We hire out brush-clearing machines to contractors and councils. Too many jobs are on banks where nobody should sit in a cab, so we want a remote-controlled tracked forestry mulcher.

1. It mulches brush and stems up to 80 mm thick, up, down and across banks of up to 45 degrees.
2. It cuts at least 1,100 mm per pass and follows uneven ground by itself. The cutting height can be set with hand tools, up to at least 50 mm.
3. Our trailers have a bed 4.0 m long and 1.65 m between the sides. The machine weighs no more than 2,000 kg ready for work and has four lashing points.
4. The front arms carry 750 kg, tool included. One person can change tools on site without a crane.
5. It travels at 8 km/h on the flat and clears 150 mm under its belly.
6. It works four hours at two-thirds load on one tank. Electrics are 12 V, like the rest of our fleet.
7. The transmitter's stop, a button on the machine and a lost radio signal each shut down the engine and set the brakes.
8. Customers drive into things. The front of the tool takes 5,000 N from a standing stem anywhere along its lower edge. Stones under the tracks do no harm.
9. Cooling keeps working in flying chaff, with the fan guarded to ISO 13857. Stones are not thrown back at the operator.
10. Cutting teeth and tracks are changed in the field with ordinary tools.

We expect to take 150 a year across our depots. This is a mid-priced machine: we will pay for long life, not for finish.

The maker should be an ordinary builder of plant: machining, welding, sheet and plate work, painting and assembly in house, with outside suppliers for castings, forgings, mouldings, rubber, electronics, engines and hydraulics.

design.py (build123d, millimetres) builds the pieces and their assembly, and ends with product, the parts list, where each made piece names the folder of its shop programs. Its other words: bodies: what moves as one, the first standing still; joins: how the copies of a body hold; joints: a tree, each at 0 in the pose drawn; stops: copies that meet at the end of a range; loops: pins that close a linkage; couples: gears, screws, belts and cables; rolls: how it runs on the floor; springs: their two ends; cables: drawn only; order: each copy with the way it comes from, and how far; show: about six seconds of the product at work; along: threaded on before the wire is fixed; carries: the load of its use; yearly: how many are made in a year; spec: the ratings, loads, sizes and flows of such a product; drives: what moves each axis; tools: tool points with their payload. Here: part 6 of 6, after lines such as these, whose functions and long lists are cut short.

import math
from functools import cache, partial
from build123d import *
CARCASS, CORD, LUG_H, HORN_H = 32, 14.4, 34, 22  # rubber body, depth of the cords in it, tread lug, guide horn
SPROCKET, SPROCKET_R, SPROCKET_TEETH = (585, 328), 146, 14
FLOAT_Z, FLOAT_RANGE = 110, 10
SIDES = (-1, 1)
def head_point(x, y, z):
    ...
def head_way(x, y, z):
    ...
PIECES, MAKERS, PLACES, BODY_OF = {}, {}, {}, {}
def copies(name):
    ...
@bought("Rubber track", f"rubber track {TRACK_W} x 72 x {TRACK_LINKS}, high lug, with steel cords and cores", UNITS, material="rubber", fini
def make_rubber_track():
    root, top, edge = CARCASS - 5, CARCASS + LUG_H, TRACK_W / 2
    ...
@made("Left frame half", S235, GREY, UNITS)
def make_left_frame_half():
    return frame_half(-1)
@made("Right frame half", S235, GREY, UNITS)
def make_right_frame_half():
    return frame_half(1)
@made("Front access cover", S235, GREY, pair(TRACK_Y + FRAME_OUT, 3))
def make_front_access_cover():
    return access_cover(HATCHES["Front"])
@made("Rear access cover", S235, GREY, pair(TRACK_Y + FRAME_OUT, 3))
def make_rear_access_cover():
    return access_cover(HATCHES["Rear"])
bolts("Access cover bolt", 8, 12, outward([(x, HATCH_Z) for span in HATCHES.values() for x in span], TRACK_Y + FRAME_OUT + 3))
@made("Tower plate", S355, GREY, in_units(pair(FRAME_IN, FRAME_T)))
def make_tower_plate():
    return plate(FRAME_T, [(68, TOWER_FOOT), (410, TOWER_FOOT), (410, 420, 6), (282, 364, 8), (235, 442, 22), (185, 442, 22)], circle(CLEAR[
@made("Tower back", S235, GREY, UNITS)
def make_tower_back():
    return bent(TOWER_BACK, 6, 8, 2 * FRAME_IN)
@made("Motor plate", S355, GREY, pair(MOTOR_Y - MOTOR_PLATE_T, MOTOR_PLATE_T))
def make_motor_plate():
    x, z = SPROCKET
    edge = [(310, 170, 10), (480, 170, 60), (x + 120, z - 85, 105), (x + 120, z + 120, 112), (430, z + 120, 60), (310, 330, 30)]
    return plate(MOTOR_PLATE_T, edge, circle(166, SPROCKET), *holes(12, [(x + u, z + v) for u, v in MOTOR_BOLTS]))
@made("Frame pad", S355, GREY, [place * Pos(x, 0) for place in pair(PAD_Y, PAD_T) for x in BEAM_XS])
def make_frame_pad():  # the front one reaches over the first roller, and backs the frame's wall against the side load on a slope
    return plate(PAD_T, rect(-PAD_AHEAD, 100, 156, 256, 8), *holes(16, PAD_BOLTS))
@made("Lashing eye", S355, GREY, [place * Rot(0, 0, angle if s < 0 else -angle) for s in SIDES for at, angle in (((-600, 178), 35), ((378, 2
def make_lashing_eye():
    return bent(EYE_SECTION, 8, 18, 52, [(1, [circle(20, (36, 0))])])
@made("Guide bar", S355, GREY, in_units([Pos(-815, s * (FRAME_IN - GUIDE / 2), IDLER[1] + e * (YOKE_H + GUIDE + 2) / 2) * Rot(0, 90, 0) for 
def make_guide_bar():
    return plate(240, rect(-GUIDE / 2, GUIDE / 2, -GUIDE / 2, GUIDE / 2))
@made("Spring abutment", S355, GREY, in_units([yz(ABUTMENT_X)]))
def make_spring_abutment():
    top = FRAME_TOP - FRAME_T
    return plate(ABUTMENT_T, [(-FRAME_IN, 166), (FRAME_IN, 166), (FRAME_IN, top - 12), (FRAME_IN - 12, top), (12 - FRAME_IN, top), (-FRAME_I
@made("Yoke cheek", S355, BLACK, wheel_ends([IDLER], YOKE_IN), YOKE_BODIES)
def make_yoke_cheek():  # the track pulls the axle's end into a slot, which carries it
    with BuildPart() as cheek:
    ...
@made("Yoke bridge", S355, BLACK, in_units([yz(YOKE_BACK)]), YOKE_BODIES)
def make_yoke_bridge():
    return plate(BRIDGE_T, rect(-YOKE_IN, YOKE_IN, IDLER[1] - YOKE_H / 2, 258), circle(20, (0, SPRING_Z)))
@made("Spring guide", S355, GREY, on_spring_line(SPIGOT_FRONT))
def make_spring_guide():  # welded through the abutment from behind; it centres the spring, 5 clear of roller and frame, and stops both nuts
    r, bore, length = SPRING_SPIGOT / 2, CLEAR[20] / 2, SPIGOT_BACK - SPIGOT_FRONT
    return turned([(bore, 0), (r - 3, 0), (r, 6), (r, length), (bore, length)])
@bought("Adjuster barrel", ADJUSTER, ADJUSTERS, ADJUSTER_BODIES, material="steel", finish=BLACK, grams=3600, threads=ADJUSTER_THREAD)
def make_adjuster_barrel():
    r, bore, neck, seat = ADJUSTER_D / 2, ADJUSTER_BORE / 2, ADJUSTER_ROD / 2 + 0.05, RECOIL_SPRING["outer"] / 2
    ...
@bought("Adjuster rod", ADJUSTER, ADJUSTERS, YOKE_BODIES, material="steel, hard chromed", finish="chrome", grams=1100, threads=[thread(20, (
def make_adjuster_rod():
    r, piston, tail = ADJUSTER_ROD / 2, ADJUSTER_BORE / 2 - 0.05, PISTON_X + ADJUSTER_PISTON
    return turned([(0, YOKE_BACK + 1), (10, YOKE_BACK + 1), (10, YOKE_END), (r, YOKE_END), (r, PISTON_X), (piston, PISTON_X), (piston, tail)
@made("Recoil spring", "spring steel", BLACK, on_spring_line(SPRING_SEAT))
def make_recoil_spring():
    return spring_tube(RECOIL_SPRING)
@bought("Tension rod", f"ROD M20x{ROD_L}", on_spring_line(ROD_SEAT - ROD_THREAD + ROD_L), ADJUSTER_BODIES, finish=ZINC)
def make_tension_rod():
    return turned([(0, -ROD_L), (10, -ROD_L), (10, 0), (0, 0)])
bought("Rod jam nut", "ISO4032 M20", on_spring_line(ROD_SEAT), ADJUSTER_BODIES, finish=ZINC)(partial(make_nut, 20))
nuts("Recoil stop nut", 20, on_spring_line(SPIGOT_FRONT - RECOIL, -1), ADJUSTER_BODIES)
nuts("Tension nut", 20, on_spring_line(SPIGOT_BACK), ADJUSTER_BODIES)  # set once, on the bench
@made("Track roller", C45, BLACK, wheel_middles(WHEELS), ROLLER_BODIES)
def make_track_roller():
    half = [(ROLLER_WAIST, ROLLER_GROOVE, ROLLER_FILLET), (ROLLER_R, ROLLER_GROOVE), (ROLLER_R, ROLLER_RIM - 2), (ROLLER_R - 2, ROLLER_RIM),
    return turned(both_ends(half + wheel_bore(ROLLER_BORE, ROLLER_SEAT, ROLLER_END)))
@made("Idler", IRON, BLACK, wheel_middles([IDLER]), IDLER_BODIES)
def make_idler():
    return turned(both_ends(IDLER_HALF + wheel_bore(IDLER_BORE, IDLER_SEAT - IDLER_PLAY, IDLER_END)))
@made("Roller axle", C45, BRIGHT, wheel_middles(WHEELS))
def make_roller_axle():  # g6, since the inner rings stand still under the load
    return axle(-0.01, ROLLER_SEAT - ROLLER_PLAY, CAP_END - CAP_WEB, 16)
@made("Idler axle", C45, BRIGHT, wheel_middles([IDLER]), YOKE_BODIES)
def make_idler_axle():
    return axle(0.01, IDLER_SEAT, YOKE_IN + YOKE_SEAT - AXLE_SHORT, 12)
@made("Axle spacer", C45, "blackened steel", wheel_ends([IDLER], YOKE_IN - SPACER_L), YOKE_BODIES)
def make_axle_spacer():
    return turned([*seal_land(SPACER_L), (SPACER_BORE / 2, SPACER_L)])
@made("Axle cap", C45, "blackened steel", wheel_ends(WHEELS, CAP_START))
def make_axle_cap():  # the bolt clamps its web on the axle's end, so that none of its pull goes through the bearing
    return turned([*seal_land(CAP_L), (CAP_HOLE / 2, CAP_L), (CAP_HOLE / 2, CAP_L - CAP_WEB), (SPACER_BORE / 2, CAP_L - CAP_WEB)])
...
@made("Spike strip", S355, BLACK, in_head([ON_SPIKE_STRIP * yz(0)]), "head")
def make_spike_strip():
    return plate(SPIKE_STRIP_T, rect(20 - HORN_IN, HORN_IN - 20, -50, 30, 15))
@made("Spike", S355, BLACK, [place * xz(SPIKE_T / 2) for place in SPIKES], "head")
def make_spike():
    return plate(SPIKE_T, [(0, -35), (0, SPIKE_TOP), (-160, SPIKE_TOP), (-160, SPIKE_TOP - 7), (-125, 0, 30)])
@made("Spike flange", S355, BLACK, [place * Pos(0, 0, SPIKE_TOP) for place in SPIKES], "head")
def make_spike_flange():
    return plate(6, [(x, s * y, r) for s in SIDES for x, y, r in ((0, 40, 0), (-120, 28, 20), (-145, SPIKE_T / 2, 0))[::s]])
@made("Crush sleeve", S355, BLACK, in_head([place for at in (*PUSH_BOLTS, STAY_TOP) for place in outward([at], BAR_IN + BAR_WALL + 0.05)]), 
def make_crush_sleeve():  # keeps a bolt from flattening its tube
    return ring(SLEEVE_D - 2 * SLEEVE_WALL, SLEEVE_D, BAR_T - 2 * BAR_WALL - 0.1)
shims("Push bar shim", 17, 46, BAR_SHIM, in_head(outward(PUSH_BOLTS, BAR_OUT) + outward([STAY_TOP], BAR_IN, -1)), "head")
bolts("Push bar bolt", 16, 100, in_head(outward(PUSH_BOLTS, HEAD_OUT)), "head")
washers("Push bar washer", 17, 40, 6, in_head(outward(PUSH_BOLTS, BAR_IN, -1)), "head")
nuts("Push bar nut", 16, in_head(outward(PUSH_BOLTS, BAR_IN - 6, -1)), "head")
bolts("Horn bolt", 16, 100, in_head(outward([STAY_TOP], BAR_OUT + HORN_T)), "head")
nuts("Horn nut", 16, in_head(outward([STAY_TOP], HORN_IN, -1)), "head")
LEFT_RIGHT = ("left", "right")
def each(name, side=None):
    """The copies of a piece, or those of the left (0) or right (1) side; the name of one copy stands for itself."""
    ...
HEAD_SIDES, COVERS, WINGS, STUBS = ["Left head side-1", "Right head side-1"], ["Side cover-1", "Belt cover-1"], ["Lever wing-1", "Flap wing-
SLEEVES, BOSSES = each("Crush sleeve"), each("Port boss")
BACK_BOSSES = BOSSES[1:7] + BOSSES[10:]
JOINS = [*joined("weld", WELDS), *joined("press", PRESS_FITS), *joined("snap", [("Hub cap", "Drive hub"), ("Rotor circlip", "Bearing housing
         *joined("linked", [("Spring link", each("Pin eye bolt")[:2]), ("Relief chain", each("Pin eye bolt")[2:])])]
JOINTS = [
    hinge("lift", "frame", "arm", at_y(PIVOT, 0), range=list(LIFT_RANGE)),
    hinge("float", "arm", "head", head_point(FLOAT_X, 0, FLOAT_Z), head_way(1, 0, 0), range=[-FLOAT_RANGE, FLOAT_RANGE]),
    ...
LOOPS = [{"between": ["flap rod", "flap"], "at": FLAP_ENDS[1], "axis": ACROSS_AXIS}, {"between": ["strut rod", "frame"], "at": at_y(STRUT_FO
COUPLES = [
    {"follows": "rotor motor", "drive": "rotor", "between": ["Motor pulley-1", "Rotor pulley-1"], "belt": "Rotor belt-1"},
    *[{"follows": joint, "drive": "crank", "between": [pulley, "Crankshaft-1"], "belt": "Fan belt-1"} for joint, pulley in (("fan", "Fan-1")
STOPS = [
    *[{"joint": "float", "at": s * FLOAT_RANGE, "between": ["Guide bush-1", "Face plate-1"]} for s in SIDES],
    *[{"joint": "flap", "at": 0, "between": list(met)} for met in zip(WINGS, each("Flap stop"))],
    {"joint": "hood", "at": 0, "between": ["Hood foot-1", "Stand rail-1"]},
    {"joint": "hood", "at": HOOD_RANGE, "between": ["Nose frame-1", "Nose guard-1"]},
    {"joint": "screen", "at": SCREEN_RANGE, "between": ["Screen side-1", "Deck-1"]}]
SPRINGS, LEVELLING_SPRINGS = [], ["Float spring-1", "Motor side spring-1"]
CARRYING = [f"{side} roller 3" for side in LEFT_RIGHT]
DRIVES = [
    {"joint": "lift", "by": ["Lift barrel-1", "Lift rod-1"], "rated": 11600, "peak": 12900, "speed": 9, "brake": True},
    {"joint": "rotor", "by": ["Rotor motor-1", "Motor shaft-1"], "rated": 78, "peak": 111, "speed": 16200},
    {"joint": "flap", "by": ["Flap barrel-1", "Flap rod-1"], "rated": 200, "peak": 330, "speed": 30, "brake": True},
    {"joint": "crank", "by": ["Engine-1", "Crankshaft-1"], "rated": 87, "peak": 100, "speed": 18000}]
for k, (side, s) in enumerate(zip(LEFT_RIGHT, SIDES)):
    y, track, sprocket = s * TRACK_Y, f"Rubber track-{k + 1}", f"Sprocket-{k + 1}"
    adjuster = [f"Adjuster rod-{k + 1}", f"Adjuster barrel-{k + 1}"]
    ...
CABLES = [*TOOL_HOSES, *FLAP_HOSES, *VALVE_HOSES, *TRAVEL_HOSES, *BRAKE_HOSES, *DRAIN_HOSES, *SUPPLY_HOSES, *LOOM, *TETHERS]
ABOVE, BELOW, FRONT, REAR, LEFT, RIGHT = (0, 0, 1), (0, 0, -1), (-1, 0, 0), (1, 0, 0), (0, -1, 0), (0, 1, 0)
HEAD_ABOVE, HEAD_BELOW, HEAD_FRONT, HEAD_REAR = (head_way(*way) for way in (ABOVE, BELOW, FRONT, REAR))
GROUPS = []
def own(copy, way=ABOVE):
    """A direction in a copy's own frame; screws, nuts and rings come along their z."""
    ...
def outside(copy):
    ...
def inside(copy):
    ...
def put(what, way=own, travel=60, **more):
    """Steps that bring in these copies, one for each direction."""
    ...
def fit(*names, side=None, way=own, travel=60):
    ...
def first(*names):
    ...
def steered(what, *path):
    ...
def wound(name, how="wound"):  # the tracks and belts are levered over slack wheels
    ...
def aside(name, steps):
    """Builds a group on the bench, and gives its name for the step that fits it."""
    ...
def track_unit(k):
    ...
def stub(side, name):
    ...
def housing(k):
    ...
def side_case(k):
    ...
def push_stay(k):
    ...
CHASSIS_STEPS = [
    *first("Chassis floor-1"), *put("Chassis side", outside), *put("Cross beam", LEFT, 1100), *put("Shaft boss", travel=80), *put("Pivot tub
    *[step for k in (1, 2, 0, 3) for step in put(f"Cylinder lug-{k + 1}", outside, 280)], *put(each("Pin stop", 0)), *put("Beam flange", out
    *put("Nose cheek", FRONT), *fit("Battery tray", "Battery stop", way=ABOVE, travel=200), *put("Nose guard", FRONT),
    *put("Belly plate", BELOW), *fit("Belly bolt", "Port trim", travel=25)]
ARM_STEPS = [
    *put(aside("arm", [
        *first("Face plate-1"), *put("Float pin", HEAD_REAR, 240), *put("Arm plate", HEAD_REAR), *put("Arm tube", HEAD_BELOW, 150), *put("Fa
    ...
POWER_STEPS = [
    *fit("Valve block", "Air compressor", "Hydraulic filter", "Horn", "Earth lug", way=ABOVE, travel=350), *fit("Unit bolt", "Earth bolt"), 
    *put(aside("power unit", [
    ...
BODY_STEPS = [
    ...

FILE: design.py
    *steered(aside("control box", [*first("Control box-1"), *put("Box wall-1", FRONT), *put("Box wall-2", REAR), *put("Lid bar", ABOVE),
                                   *put("Display"), *steered("Display screw", (0, 40, 0), (0, 0, 200))]), (0, 0, 20), (-400, 0, 0)),
    *steered(aside("panel", [*first("Electrics panel-1"), *fit("Standoff", "Controller board", "Board screw", "Radio receiver", "Fuse box", "Tilt sensor", "Panel screw")]), (0, 0, 250), (-400, 0, 0)),
    *fit("Box bolt", "Loom grommet", "Isolator", travel=260), *[step for k, nut in enumerate(each("Box nut")) for step in steered(nut, (0, 0, -20), (0, -50 * SIDES[k % 2], 0), (0, 0, -40), (-300, 0, 0))], *steered("Panel nut-2", (0, -60, 0), (0, 0, 200)),
    *steered(aside("lid", [*first("Box lid-1"), *put("Lid seal", BELOW), *fit("Stop button", "Beacon", "Aerial", "Panel nut-1", "Lid nut")]), (0, 0, 60), (-400, 0, 0)), *fit("Lid washer", "Lid screw"),
    *steered(aside("fuel tank", [
        *first("Fuel tank base-1"), *put("Swirl pot"), *put("Fuel tank shell", ABOVE, 100), *put("Fuel tank end", outside), *put(BOSSES[9]), *put(each("Filler neck")[1:]),
        *fit("Filler cap-2", "Drain plug-2"), *put("Fuel pick-up", travel=220)]), (0, 0, 5), (-15, 0, 0), (0, 0, 400), (-500, 0, 0)),
    *put("Fuel tank bolt", travel=400),
    *steered(aside("oil tank", [
        *first("Oil tank base-1"), *put("Oil tank shell", ABOVE), *put("Oil tank side", RIGHT), *put("Gauge boss"), *steered("Drop pipe", (0, 30, 0), (-200, 0, 0)), *put("Baffle", FRONT, 200),
        *put(aside("tank back", first("Oil tank back-1") + put(BACK_BOSSES)), REAR), *fit("Oil tank front", "Lower strut lug", way=FRONT), *put([BOSSES[0], *BOSSES[7:9]]), *fit("Filler neck-1", "Cleaning flange"),
        *[step for copy, (y, _) in zip(each("Strainer"), SUCTION_PORTS) for step in steered(copy, (-40, 0, 0), (0, 0, 80), (0, HAND_HOLE_Y - y, 0), (0, 0, 350))],
        *fit("Cleaning gasket", "Cleaning cover", "Cleaning cover bolt", "Tank union", "Tank elbow", "Return check valve", "Sight glass", "Drain plug-1", "Filler cap-1"),
        *put(each("Gauge seal")[:2]), *put("Level gauge"), *put(each("Gauge seal")[2:]), *put("Gauge bolt")]), (0, 0, 110), (-45, 0, 0), (0, 0, 500)),
    *steered("Oil tank bolt-2", (0, 0, 14), (-130, 0, 0), (0, 0, 450)), *[step for k in (1, 3, 4) for step in put(f"Oil tank bolt-{k}", travel=450)],
    *steered("Case relief valve", (30, 0, 0), (0, 0, 110), (0, -300, 0)),
    *fit("Battery", "Battery strap", "Strap bolt", way=ABOVE, travel=200),
    *put(aside("hood", [*first("Hood-1"), *put("Nose frame"), *put("Hood lug", BELOW), *fit("Hood foot", "Upper strut lug", way=BELOW), *fit("Grille", "Grille screw"), *put("Grille nut", travel=12),
                        *put(["Strut barrel-1", "Strut rod-1"], BELOW, 200), *put("Strut screw-1")]), ABOVE, 500),
    *fit("Hood bush", "Hood pivot bolt", "Hood foot bolt", travel=35),
    *[step for k, s in enumerate(SIDES, 1) for step in steered(f"Hood pivot nut-{k}", (0, -16 * s, 0), (60, 0, 0), (0, 260 * s, 0))], *put("Strut screw-2", travel=35)]
ROTOR = aside("rotor", [
    *first("Rotor tube-1"), *stub(0, "Idle stub"), *stub(1, "Drive stub"), *put("Labyrinth ring", travel=160), *put("Depth limiter", partial(own, way=FRONT), 100), *put("Tooth holder", partial(own, way=RIGHT), 100),
    *[step for tooth in each("Tooth") for step in steered(tooth, own(tooth, FRONT) * 8, own(tooth, RIGHT) * 100)], *fit("Tooth lock washer", "Tooth bolt", "Trim weight", travel=100), *put("Seal sleeve", travel=140)])
HEAD_STEPS = [
    *steered(aside("mulcher", [
        *first("Head shell-1"), *put("Mount cheek", HEAD_REAR), *put("Rear beam", LEFT, 1350), *put("Mount roof", HEAD_ABOVE), *put("Mount plate", HEAD_REAR), *put("Hitch hook", HEAD_ABOVE, 200),
        *fit("Left head side", "Right head side", "Cover post", "Deflector", "Jack lug", way=outside, travel=100), *fit("Flap stop", "Pocket rim", "Pocket wall", way=inside),
        *fit("Counter knife", "Knife lock washer", "Knife bolt"), *fit("Curtain", "Curtain strip", way=HEAD_FRONT), *fit("Curtain bolt", "Curtain nut", "Hose grommet", travel=30),
        *put(aside("flap", first("Flap skin-1") + put("Flap liner") + put(WINGS, outside)), HEAD_FRONT, 480), *fit("Flap hinge pin", "Flap hinge washer", "Flap hinge bolt"),
        *put(ROTOR, HEAD_BELOW, 420), *[step for k in (1, 2) for step in put(housing(k), outside(f"Housing bolt-{6 * k}"), 140)], *put("Housing bolt"), *fit("Rotor seal", "Locating washer-1", travel=140),
        *[step for k in (1, 2) for step in put([f"Rotor outer ring-{k}", f"Rotor inner ring-{k}"], travel=130)], *fit("Locating washer-2", "Rotor circlip", travel=100),
        *put(["Rotor motor-1", "Motor shaft-1"], LEFT, 80), *fit("Rotor key", "Motor key", way=partial(own, way=REAR), travel=15), *fit("Motor slide", "Jack nut", "Jack bolt", travel=80),
        *[step for name in ("Motor lock washer", "Motor bolt") for step in steered(name, (0, -270, 0), HEAD_ABOVE * 400)],
        *fit("Rotor pulley", "Motor pulley", "Rotor washer", "Rotor lock washer", "Rotor bolt", "Motor washer", "Motor shaft lock washer", "Motor shaft bolt", "Bearing cap", travel=100), *wound("Rotor belt"),
        *fit("Lever sleeve", "Foot sleeve"), *put(["Flap barrel-1", "Flap rod-1"], LEFT, 100), *fit("Sleeve washer", "Foot bolt", "Lever bolt", travel=90), *put("Foot nut", travel=22),
        *[step for k in (0, 1) for step in put(aside(f"{LEFT_RIGHT[k]} skid", first(f"Skid sole-{k + 1}") + fit("Skid plate", "Skid rib", side=k, way=(LEFT, RIGHT)[k])), (LEFT, RIGHT)[k], 100)],
        *put(["Skid nut-9"], HEAD_BELOW, 150), *put("Skid bolt", travel=40), *put([nut for nut in each("Skid nut") if nut != "Skid nut-9"], travel=40),
        *put(aside("push bar", [*first("Push beam-1"), *fit("Spike strip", "Spike", "Spike flange", way=HEAD_FRONT), *fit("Inner horn", "Horn packer", "Push leg", "Outer horn", way=outside),
                                *put(SLEEVES[:2], own("Push leg-1", BELOW))]), HEAD_ABOVE, 200),
        *[step for k in (0, 1) for step in put(push_stay(k), HEAD_REAR, 300)], *put("Push bar shim", HEAD_ABOVE, 100), *fit("Push bar bolt", "Horn bolt", travel=100), *fit("Push bar washer", "Push bar nut", "Horn nut"),
        *[step for k, out in enumerate((LEFT, RIGHT)) for step in put(side_case(k), out, 100)],
        *put("Cover bolt")]), HEAD_ABOVE * HOOK_LIFT, HEAD_FRONT * 300),
    *[step for name in ("Hitch lock washer", "Hitch bolt") for half, way in enumerate(([HEAD_ABOVE * 500], [HEAD_ABOVE * 60, HEAD_REAR * 54, HEAD_ABOVE * 440]))
      for step in steered(each(name, half), HEAD_REAR * 38, *way)]]
TRACK_STEPS = [*track_unit(0), *track_unit(1), *put("Track frame bolt"), *wound("Rubber track")]
ORDER = GROUPS + CHASSIS_STEPS + ARM_STEPS + POWER_STEPS + BODY_STEPS + TRACK_STEPS + HEAD_STEPS

if __name__ == "__main__":
    assembly = Compound(children=[
        *copies("Rubber track"),  # Rubber track
        *copies("Left frame half"),  # Left frame half
        *copies("Right frame half"),  # Right frame half
        *copies("Front access cover"),  # Front access cover
        *copies("Rear access cover"),  # Rear access cover
        *copies("Access cover bolt"),  # Access cover bolt
        *copies("Tower plate"),  # Tower plate
        *copies("Tower back"),  # Tower back
        *copies("Motor plate"),  # Motor plate
        *copies("Frame pad"),  # Frame pad
        *copies("Lashing eye"),  # Lashing eye
        *copies("Guide bar"),  # Guide bar
        *copies("Spring abutment"),  # Spring abutment
        *copies("Yoke cheek"),  # Yoke cheek
        *copies("Yoke bridge"),  # Yoke bridge
        *copies("Spring guide"),  # Spring guide
        *copies("Adjuster barrel"),  # Adjuster barrel
        *copies("Adjuster rod"),  # Adjuster rod
        *copies("Recoil spring"),  # Recoil spring
        *copies("Tension rod"),  # Tension rod
        *copies("Rod jam nut"),  # Rod jam nut
        *copies("Recoil stop nut"),  # Recoil stop nut
        *copies("Tension nut"),  # Tension nut
        *copies("Track roller"),  # Track roller
        *copies("Idler"),  # Idler
        *copies("Roller axle"),  # Roller axle
        *copies("Idler axle"),  # Idler axle
        *copies("Axle spacer"),  # Axle spacer
        *copies("Axle cap"),  # Axle cap
        *copies("Roller inner ring"),  # Roller inner ring
        *copies("Roller outer ring"),  # Roller outer ring
        *copies("Roller seal"),  # Roller seal
        *copies("Idler inner ring"),  # Idler inner ring
        *copies("Idler outer ring"),  # Idler outer ring
        *copies("Idler seal"),  # Idler seal
        *copies("Roller shim"),  # Roller shim
        *copies("Roller washer"),  # Roller washer
        *copies("Roller bolt"),  # Roller bolt
        *copies("Idler screw"),  # Idler screw
        *copies("Sprocket"),  # Sprocket
        *copies("Drive motor"),  # Drive motor
        *copies("Drive hub"),  # Drive hub
        *copies("Hub cap"),  # Hub cap
        *copies("Drive motor bolt"),  # Drive motor bolt
        *copies("Sprocket nut"),  # Sprocket nut
        *copies("Chassis side"),  # Chassis side
        *copies("Port trim"),  # Port trim
        *copies("Chassis floor"),  # Chassis floor
        *copies("Belly plate"),  # Belly plate
        *copies("Belly bolt"),  # Belly bolt
        *copies("Cross beam"),  # Cross beam
        *copies("Beam flange"),  # Beam flange
        *copies("Track frame bolt"),  # Track frame bolt
        *copies("Pivot tube"),  # Pivot tube
        *copies("Shaft boss"),  # Shaft boss
        *copies("Cylinder lug"),  # Cylinder lug
        *copies("Deck"),  # Deck
        *copies("Shelf"),  # Shelf
        *copies("Engine bearer"),  # Engine bearer
        *copies("Stand post"),  # Stand post
        *copies("Tank post"),  # Tank post
        *copies("Pump post"),  # Pump post
        *copies("Nose cheek"),  # Nose cheek
        *copies("Battery tray"),  # Battery tray
        *copies("Nose guard"),  # Nose guard
        *copies("Roll hoop"),  # Roll hoop
        *copies("Hoop foot"),  # Hoop foot
        *copies("Hoop gusset"),  # Hoop gusset
        *copies("Hoop bolt"),  # Hoop bolt
        *copies("Light bar"),  # Light bar
        *copies("Light bar screw"),  # Light bar screw
        *copies("Engine"),  # Engine
        *copies("Exhaust bolt"),  # Exhaust bolt
        *copies("Alternator"),  # Alternator
        *copies("Crankshaft"),  # Crankshaft
        *copies("Fan"),  # Fan
        *copies("Rotary union"),  # Rotary union
        *copies("Alternator pulley"),  # Alternator pulley
        *copies("Fan belt"),  # Fan belt
        *copies("Belt guard"),  # Belt guard
        *copies("Belt guard bolt"),  # Belt guard bolt
        *copies("Oil filler cap"),  # Oil filler cap
        *copies("Engine mount"),  # Engine mount
        *copies("Pump mount bolt"),  # Pump mount bolt
        *copies("Pump post bolt"),  # Pump post bolt
        *copies("Engine bolt"),  # Engine bolt
        *copies("Pump adapter"),  # Pump adapter
        *copies("Adapter bolt"),  # Adapter bolt
        *copies("Pump coupling"),  # Pump coupling
        *copies("Coupling bolt"),  # Coupling bolt
        *copies("Tool pump"),  # Tool pump
        *copies("Pump shaft"),  # Pump shaft
        *copies("Travel pump"),  # Travel pump
        *copies("Gear pump"),  # Gear pump
        *copies("Tool pump bolt"),  # Tool pump bolt
        *copies("Travel pump bolt"),  # Travel pump bolt
        *copies("Gear pump bolt"),  # Gear pump bolt
        *copies("Air cleaner"),  # Air cleaner
        *copies("Cleaner bracket"),  # Cleaner bracket
        *copies("Cleaner bolt"),  # Cleaner bolt
        *copies("Silencer"),  # Silencer
        *copies("Silencer bolt"),  # Silencer bolt
        *copies("Heat shield"),  # Heat shield
        *copies("Shield screw"),  # Shield screw
        *copies("Cooler"),  # Cooler
        *copies("Finger guard"),  # Finger guard
        *copies("Finger guard bolt"),  # Finger guard bolt
        *copies("Cooler cheek"),  # Cooler cheek
        *copies("Cooler cap"),  # Cooler cap
        *copies("Cooler brace"),  # Cooler brace
        *copies("Cooler bolt"),  # Cooler bolt
        *copies("Shroud bolt"),  # Shroud bolt
        *copies("Cheek bolt"),  # Cheek bolt
        *copies("Cooler cap bolt"),  # Cooler cap bolt
        *copies("Brace buffer"),  # Brace buffer
        *copies("Buffer bolt"),  # Buffer bolt
        *copies("Brace bolt"),  # Brace bolt
        *copies("Fan guard"),  # Fan guard
        *copies("Fan guard top"),  # Fan guard top
        *copies("Fan guard screw"),  # Fan guard screw
        *copies("Left engine guard"),  # Left engine guard
        *copies("Right engine guard"),  # Right engine guard
        *copies("Guard bolt"),  # Guard bolt
        *copies("Screen side"),  # Screen side
        *copies("Screen shell"),  # Screen shell
        *copies("Side mesh"),  # Side mesh
        *copies("Back mesh"),  # Back mesh
        *copies("Top mesh"),  # Top mesh
        *copies("Front mesh"),  # Front mesh
        *copies("Mesh rivet"),  # Mesh rivet
        *copies("Fixed leaf"),  # Fixed leaf
        *copies("Moving leaf"),  # Moving leaf
        *copies("Catch bracket"),  # Catch bracket
        *copies("Catch strap"),  # Catch strap
        *copies("Catch keeper"),  # Catch keeper
        *copies("Cheek screw"),  # Cheek screw
        *copies("Hinge screw"),  # Hinge screw
        *copies("Hinge nut"),  # Hinge nut
        *copies("Oil tank base"),  # Oil tank base
        *copies("Oil tank shell"),  # Oil tank shell
        *copies("Oil tank side"),  # Oil tank side
        *copies("Oil tank front"),  # Oil tank front
        *copies("Oil tank back"),  # Oil tank back
        *copies("Drop pipe"),  # Drop pipe
        *copies("Baffle"),  # Baffle
        *copies("Cleaning flange"),  # Cleaning flange
        *copies("Cleaning gasket"),  # Cleaning gasket
        *copies("Cleaning cover"),  # Cleaning cover
        *copies("Cleaning cover bolt"),  # Cleaning cover bolt
        *copies("Fuel tank base"),  # Fuel tank base
        *copies("Fuel tank shell"),  # Fuel tank shell
        *copies("Fuel tank end"),  # Fuel tank end
        *copies("Swirl pot"),  # Swirl pot
        *copies("Port boss"),  # Port boss
        *copies("Filler neck"),  # Filler neck
        *copies("Filler cap"),  # Filler cap
        *copies("Fuel pick-up"),  # Fuel pick-up
        *copies("Tank elbow"),  # Tank elbow
        *copies("Return check valve"),  # Return check valve
        *copies("Tank union"),  # Tank union
        *copies("Case relief valve"),  # Case relief valve
        *copies("Strainer"),  # Strainer
        *copies("Sight glass"),  # Sight glass
        *copies("Drain plug"),  # Drain plug
        *copies("Level gauge"),  # Level gauge
        *copies("Gauge boss"),  # Gauge boss
        *copies("Gauge bolt"),  # Gauge bolt
        *copies("Gauge seal"),  # Gauge seal
        *copies("Oil tank bolt"),  # Oil tank bolt
        *copies("Fuel tank bolt"),  # Fuel tank bolt
        *copies("Valve block"),  # Valve block
        *copies("Air compressor"),  # Air compressor
        *copies("Hydraulic filter"),  # Hydraulic filter
        *copies("Horn"),  # Horn
        *copies("Unit bolt"),  # Unit bolt
        *copies("Battery"),  # Battery
        *copies("Battery stop"),  # Battery stop
        *copies("Battery strap"),  # Battery strap
        *copies("Strap bolt"),  # Strap bolt
        *copies("Earth lug"),  # Earth lug
        *copies("Earth bolt"),  # Earth bolt
        *copies("Stand rail"),  # Stand rail
        *copies("Stand"),  # Stand
        *copies("Throttle actuator"),  # Throttle actuator
        *copies("Water separator"),  # Water separator
        *copies("Hanger screw"),  # Hanger screw
        *copies("Stand bolt"),  # Stand bolt
        *copies("Control box"),  # Control box
        *copies("Box wall"),  # Box wall
        *copies("Lid bar"),  # Lid bar
        *copies("Box lid"),  # Box lid
        *copies("Lid seal"),  # Lid seal
        *copies("Lid washer"),  # Lid washer
        *copies("Lid screw"),  # Lid screw
        *copies("Electrics panel"),  # Electrics panel
        *copies("Box bolt"),  # Box bolt
        *copies("Box nut"),  # Box nut
        *copies("Standoff"),  # Standoff
        *copies("Board screw"),  # Board screw
        *copies("Controller board"),  # Controller board
        *copies("Loom grommet"),  # Loom grommet
        *copies("Radio receiver"),  # Radio receiver
        *copies("Fuse box"),  # Fuse box
        *copies("Tilt sensor"),  # Tilt sensor
        *copies("Panel screw"),  # Panel screw
        *copies("Display"),  # Display
        *copies("Display screw"),  # Display screw
        *copies("Stop button"),  # Stop button
        *copies("Beacon"),  # Beacon
        *copies("Aerial"),  # Aerial
        *copies("Isolator"),  # Isolator
        *copies("Panel nut"),  # Panel nut
        *copies("Lid nut"),  # Lid nut
        *copies("Hood"),  # Hood
        *copies("Nose frame"),  # Nose frame
        *copies("Grille"),  # Grille
        *copies("Grille screw"),  # Grille screw
        *copies("Grille nut"),  # Grille nut
        *copies("Hood lug"),  # Hood lug
        *copies("Hood bush"),  # Hood bush
        *copies("Hood foot"),  # Hood foot
        *copies("Strut barrel"),  # Strut barrel
        *copies("Strut rod"),  # Strut rod
        *copies("Upper strut lug"),  # Upper strut lug
        *copies("Lower strut lug"),  # Lower strut lug
        *copies("Strut screw"),  # Strut screw
        *copies("Hood pivot bolt"),  # Hood pivot bolt
        *copies("Hood pivot nut"),  # Hood pivot nut
        *copies("Hood foot bolt"),  # Hood foot bolt
        *copies("Arm plate"),  # Arm plate
        *copies("Pivot boss"),  # Pivot boss
        *copies("Pivot bush"),  # Pivot bush
        *copies("Pivot shaft"),  # Pivot shaft
        *copies("Cross bolt"),  # Cross bolt
        *copies("Cross nut"),  # Cross nut
        *copies("Pivot washer"),  # Pivot washer
        *copies("Pivot bolt"),  # Pivot bolt
        *copies("Face plate"),  # Face plate
        *copies("Arm tube"),  # Arm tube
        *copies("Float pin"),  # Float pin
        *copies("Face rib"),  # Face rib
        *copies("Float washer"),  # Float washer
        *copies("Float bolt"),  # Float bolt
        *copies("Thrust ring"),  # Thrust ring
        *copies("Spring horn"),  # Spring horn
        *copies("Left coupler bracket"),  # Left coupler bracket
        *copies("Right coupler bracket"),  # Right coupler bracket
        *copies("Small coupler"),  # Small coupler
        *copies("Small coupler nut"),  # Small coupler nut
        *copies("Large coupler"),  # Large coupler
        *copies("Large coupler nut"),  # Large coupler nut
        *copies("Dust cap"),  # Dust cap
        *copies("Lift barrel"),  # Lift barrel
        *copies("Lift rod"),  # Lift rod
        *copies("Burst valve"),  # Burst valve
        *copies("Cylinder pin"),  # Cylinder pin
        *copies("Pin stop"),  # Pin stop
        *copies("Inner pin washer"),  # Inner pin washer
        *copies("Pin bolt"),  # Pin bolt
        *copies("Pin eye bolt"),  # Pin eye bolt
        *copies("Relief chain"),  # Relief chain
        *copies("Spring link"),  # Spring link
        *copies("Relief spring"),  # Relief spring
        *copies("Hitch plate"),  # Hitch plate
        *copies("Hitch rib"),  # Hitch rib
        *copies("Hitch bar"),  # Hitch bar
        *copies("Float plate"),  # Float plate
        *copies("Float boss"),  # Float boss
        *copies("Grease nipple"),  # Grease nipple
        *copies("Float bush"),  # Float bush
        *copies("Guide bush"),  # Guide bush
        *copies("Guide lock washer"),  # Guide lock washer
        *copies("Guide bolt"),  # Guide bolt
        *copies("Hitch lock washer"),  # Hitch lock washer
        *copies("Hitch bolt"),  # Hitch bolt
        *copies("Spring bar"),  # Spring bar
        *copies("Float spring"),  # Float spring
        *copies("Motor side spring"),  # Motor side spring
        *copies("Spring eye bolt"),  # Spring eye bolt
        *copies("Eye nut"),  # Eye nut
        *copies("Left head side"),  # Left head side
        *copies("Hose grommet"),  # Hose grommet
        *copies("Right head side"),  # Right head side
        *copies("Head shell"),  # Head shell
        *copies("Rear beam"),  # Rear beam
        *copies("Mount cheek"),  # Mount cheek
        *copies("Mount roof"),  # Mount roof
        *copies("Mount plate"),  # Mount plate
        *copies("Hitch hook"),  # Hitch hook
        *copies("Counter knife"),  # Counter knife
        *copies("Knife lock washer"),  # Knife lock washer
        *copies("Knife bolt"),  # Knife bolt
        *copies("Curtain"),  # Curtain
        *copies("Curtain strip"),  # Curtain strip
        *copies("Curtain bolt"),  # Curtain bolt
        *copies("Curtain nut"),  # Curtain nut
        *copies("Lower rim"),  # Lower rim
        *copies("Cleanout plate"),  # Cleanout plate
        *copies("Cleanout bolt"),  # Cleanout bolt
        *copies("Cleanout nut"),  # Cleanout nut
        *copies("Upper rim"),  # Upper rim
        *copies("Cover post"),  # Cover post
        *copies("Deflector"),  # Deflector
        *copies("Side cover"),  # Side cover
        *copies("Belt cover"),  # Belt cover
        *copies("Cover bolt"),  # Cover bolt
        *copies("Skid plate"),  # Skid plate
        *copies("Skid sole"),  # Skid sole
        *copies("Skid rib"),  # Skid rib
        *copies("Skid bolt"),  # Skid bolt
        *copies("Skid nut"),  # Skid nut
        *copies("Rotor tube"),  # Rotor tube
        *copies("Rotor disc"),  # Rotor disc
        *copies("Trim weight"),  # Trim weight
        *copies("Labyrinth ring"),  # Labyrinth ring
        *copies("Idle stub"),  # Idle stub
        *copies("Drive stub"),  # Drive stub
        *copies("Tooth holder"),  # Tooth holder
        *copies("Tooth"),  # Tooth
        *copies("Depth limiter"),  # Depth limiter
        *copies("Tooth lock washer"),  # Tooth lock washer
        *copies("Tooth bolt"),  # Tooth bolt
        *copies("Bearing housing"),  # Bearing housing
        *copies("Grease plug"),  # Grease plug
        *copies("Rotor nipple"),  # Rotor nipple
        *copies("Bearing cap"),  # Bearing cap
        *copies("Seal sleeve"),  # Seal sleeve
        *copies("Rotor circlip"),  # Rotor circlip
        *copies("Housing bolt"),  # Housing bolt
        *copies("Rotor seal"),  # Rotor seal
        *copies("Rotor outer ring"),  # Rotor outer ring
        *copies("Rotor inner ring"),  # Rotor inner ring
        *copies("Locating washer"),  # Locating washer
        *copies("Rotor washer"),  # Rotor washer
        *copies("Rotor lock washer"),  # Rotor lock washer
        *copies("Rotor bolt"),  # Rotor bolt
        *copies("Rotor pulley"),  # Rotor pulley
        *copies("Motor pulley"),  # Motor pulley
        *copies("Rotor key"),  # Rotor key
        *copies("Motor key"),  # Motor key
        *copies("Rotor belt"),  # Rotor belt
        *copies("Rotor motor"),  # Rotor motor
        *copies("Motor shaft"),  # Motor shaft
        *copies("Motor washer"),  # Motor washer
        *copies("Motor shaft lock washer"),  # Motor shaft lock washer
        *copies("Motor shaft bolt"),  # Motor shaft bolt
        *copies("Motor slide"),  # Motor slide
        *copies("Jack lug"),  # Jack lug
        *copies("Jack bolt"),  # Jack bolt
        *copies("Jack nut"),  # Jack nut
        *copies("Motor lock washer"),  # Motor lock washer
        *copies("Motor bolt"),  # Motor bolt
        *copies("Flap skin"),  # Flap skin
        *copies("Flap liner"),  # Flap liner
        *copies("Flap wing"),  # Flap wing
        *copies("Lever wing"),  # Lever wing
        *copies("Flap stop"),  # Flap stop
        *copies("Pocket rim"),  # Pocket rim
        *copies("Pocket wall"),  # Pocket wall
        *copies("Flap hinge pin"),  # Flap hinge pin
        *copies("Lever sleeve"),  # Lever sleeve
        *copies("Foot sleeve"),  # Foot sleeve
        *copies("Flap barrel"),  # Flap barrel
        *copies("Flap rod"),  # Flap rod
        *copies("Sleeve washer"),  # Sleeve washer
        *copies("Foot bolt"),  # Foot bolt
        *copies("Foot nut"),  # Foot nut
        *copies("Lever bolt"),  # Lever bolt
        *copies("Flap hinge washer"),  # Flap hinge washer
        *copies("Flap hinge bolt"),  # Flap hinge bolt
        *copies("Push leg"),  # Push leg
        *copies("Push stay"),  # Push stay
        *copies("Outer horn"),  # Outer horn
        *copies("Inner horn"),  # Inner horn
        *copies("Horn packer"),  # Horn packer
        *copies("Push beam"),  # Push beam
        *copies("Spike strip"),  # Spike strip
        *copies("Spike"),  # Spike
        *copies("Spike flange"),  # Spike flange
        *copies("Crush sleeve"),  # Crush sleeve
        *copies("Push bar shim"),  # Push bar shim
        *copies("Push bar bolt"),  # Push bar bolt
        *copies("Push bar washer"),  # Push bar washer
        *copies("Push bar nut"),  # Push bar nut
        *copies("Horn bolt"),  # Horn bolt
        *copies("Horn nut"),  # Horn nut
    ])

SPROCKET_TURN = -math.degrees(1 / (SPROCKET_R + CORD))  # degrees for each mm ahead


def ahead(run):
    return {"left track": round(run * SPROCKET_TURN), "right track": round(run * SPROCKET_TURN), "roll": run}

product = {
    "name": "Remote-controlled tracked forestry mulcher",
    "yearly": 150,
    "pieces": PIECES,
    "bodies": {body: [copy for copy, on in BODY_OF.items() if on == body] for body in dict.fromkeys(BODY_OF.values())},
    "joins": JOINS,
    "joints": JOINTS,
    "stops": STOPS,
    "loops": LOOPS,
    "couples": COUPLES,
    "springs": SPRINGS,
    "rolls": {"along": [-1, 0, 0], "wheels": [list(wheel) for wheel in zip(CARRYING, each("Rubber track"))]},
    "drives": DRIVES,
    "tools": [{"on": "Hitch plate-1", "at": list(head_point(HITCH_X, 0, FLOAT_Z)), "payload_kg": 750}],
    "cables": CABLES,
    "order": ORDER,
    "show": [
        {"move": {"crank": 500, "rotor": -500, "lift": 9, "flap": 55, **ahead(200)}, "seconds": 1.3},
        {"move": {"crank": 1100, "rotor": -1100, "lift": -6, "float": 6}, "seconds": 1.3, "steady": True},
        {"move": {"crank": 1500, "rotor": -1500, "lift": -12, "float": 0, "flap": 0}, "seconds": 0.9, "steady": True},
        {"move": {"crank": 2300, "rotor": -2300, **ahead(900)}, "seconds": 1.7, "steady": True},
        {"move": {"crank": 2880, "rotor": -2880, "lift": 0, **ahead(0)}, "seconds": 1.6}],
    "carries": [{"on": ["Hitch plate-1"], "newtons": 7360}],
    "spec": {
        "grams": 1646000,  # carrier 1250 kg and mulcher 396 kg
        "size": [None, 1480, None],
        "volts": 12,
        "loads": [{"joint": "rotor", "newton_metres": 111}, *[{"joint": f"{side} track", "newton_metres": 2100} for side in LEFT_RIGHT],
                  {"on": "Flap skin-1", "newtons": 5000, "way": list(head_way(1, 0, 0)), "at": list(head_point(-475, 500, 95))}]},
}
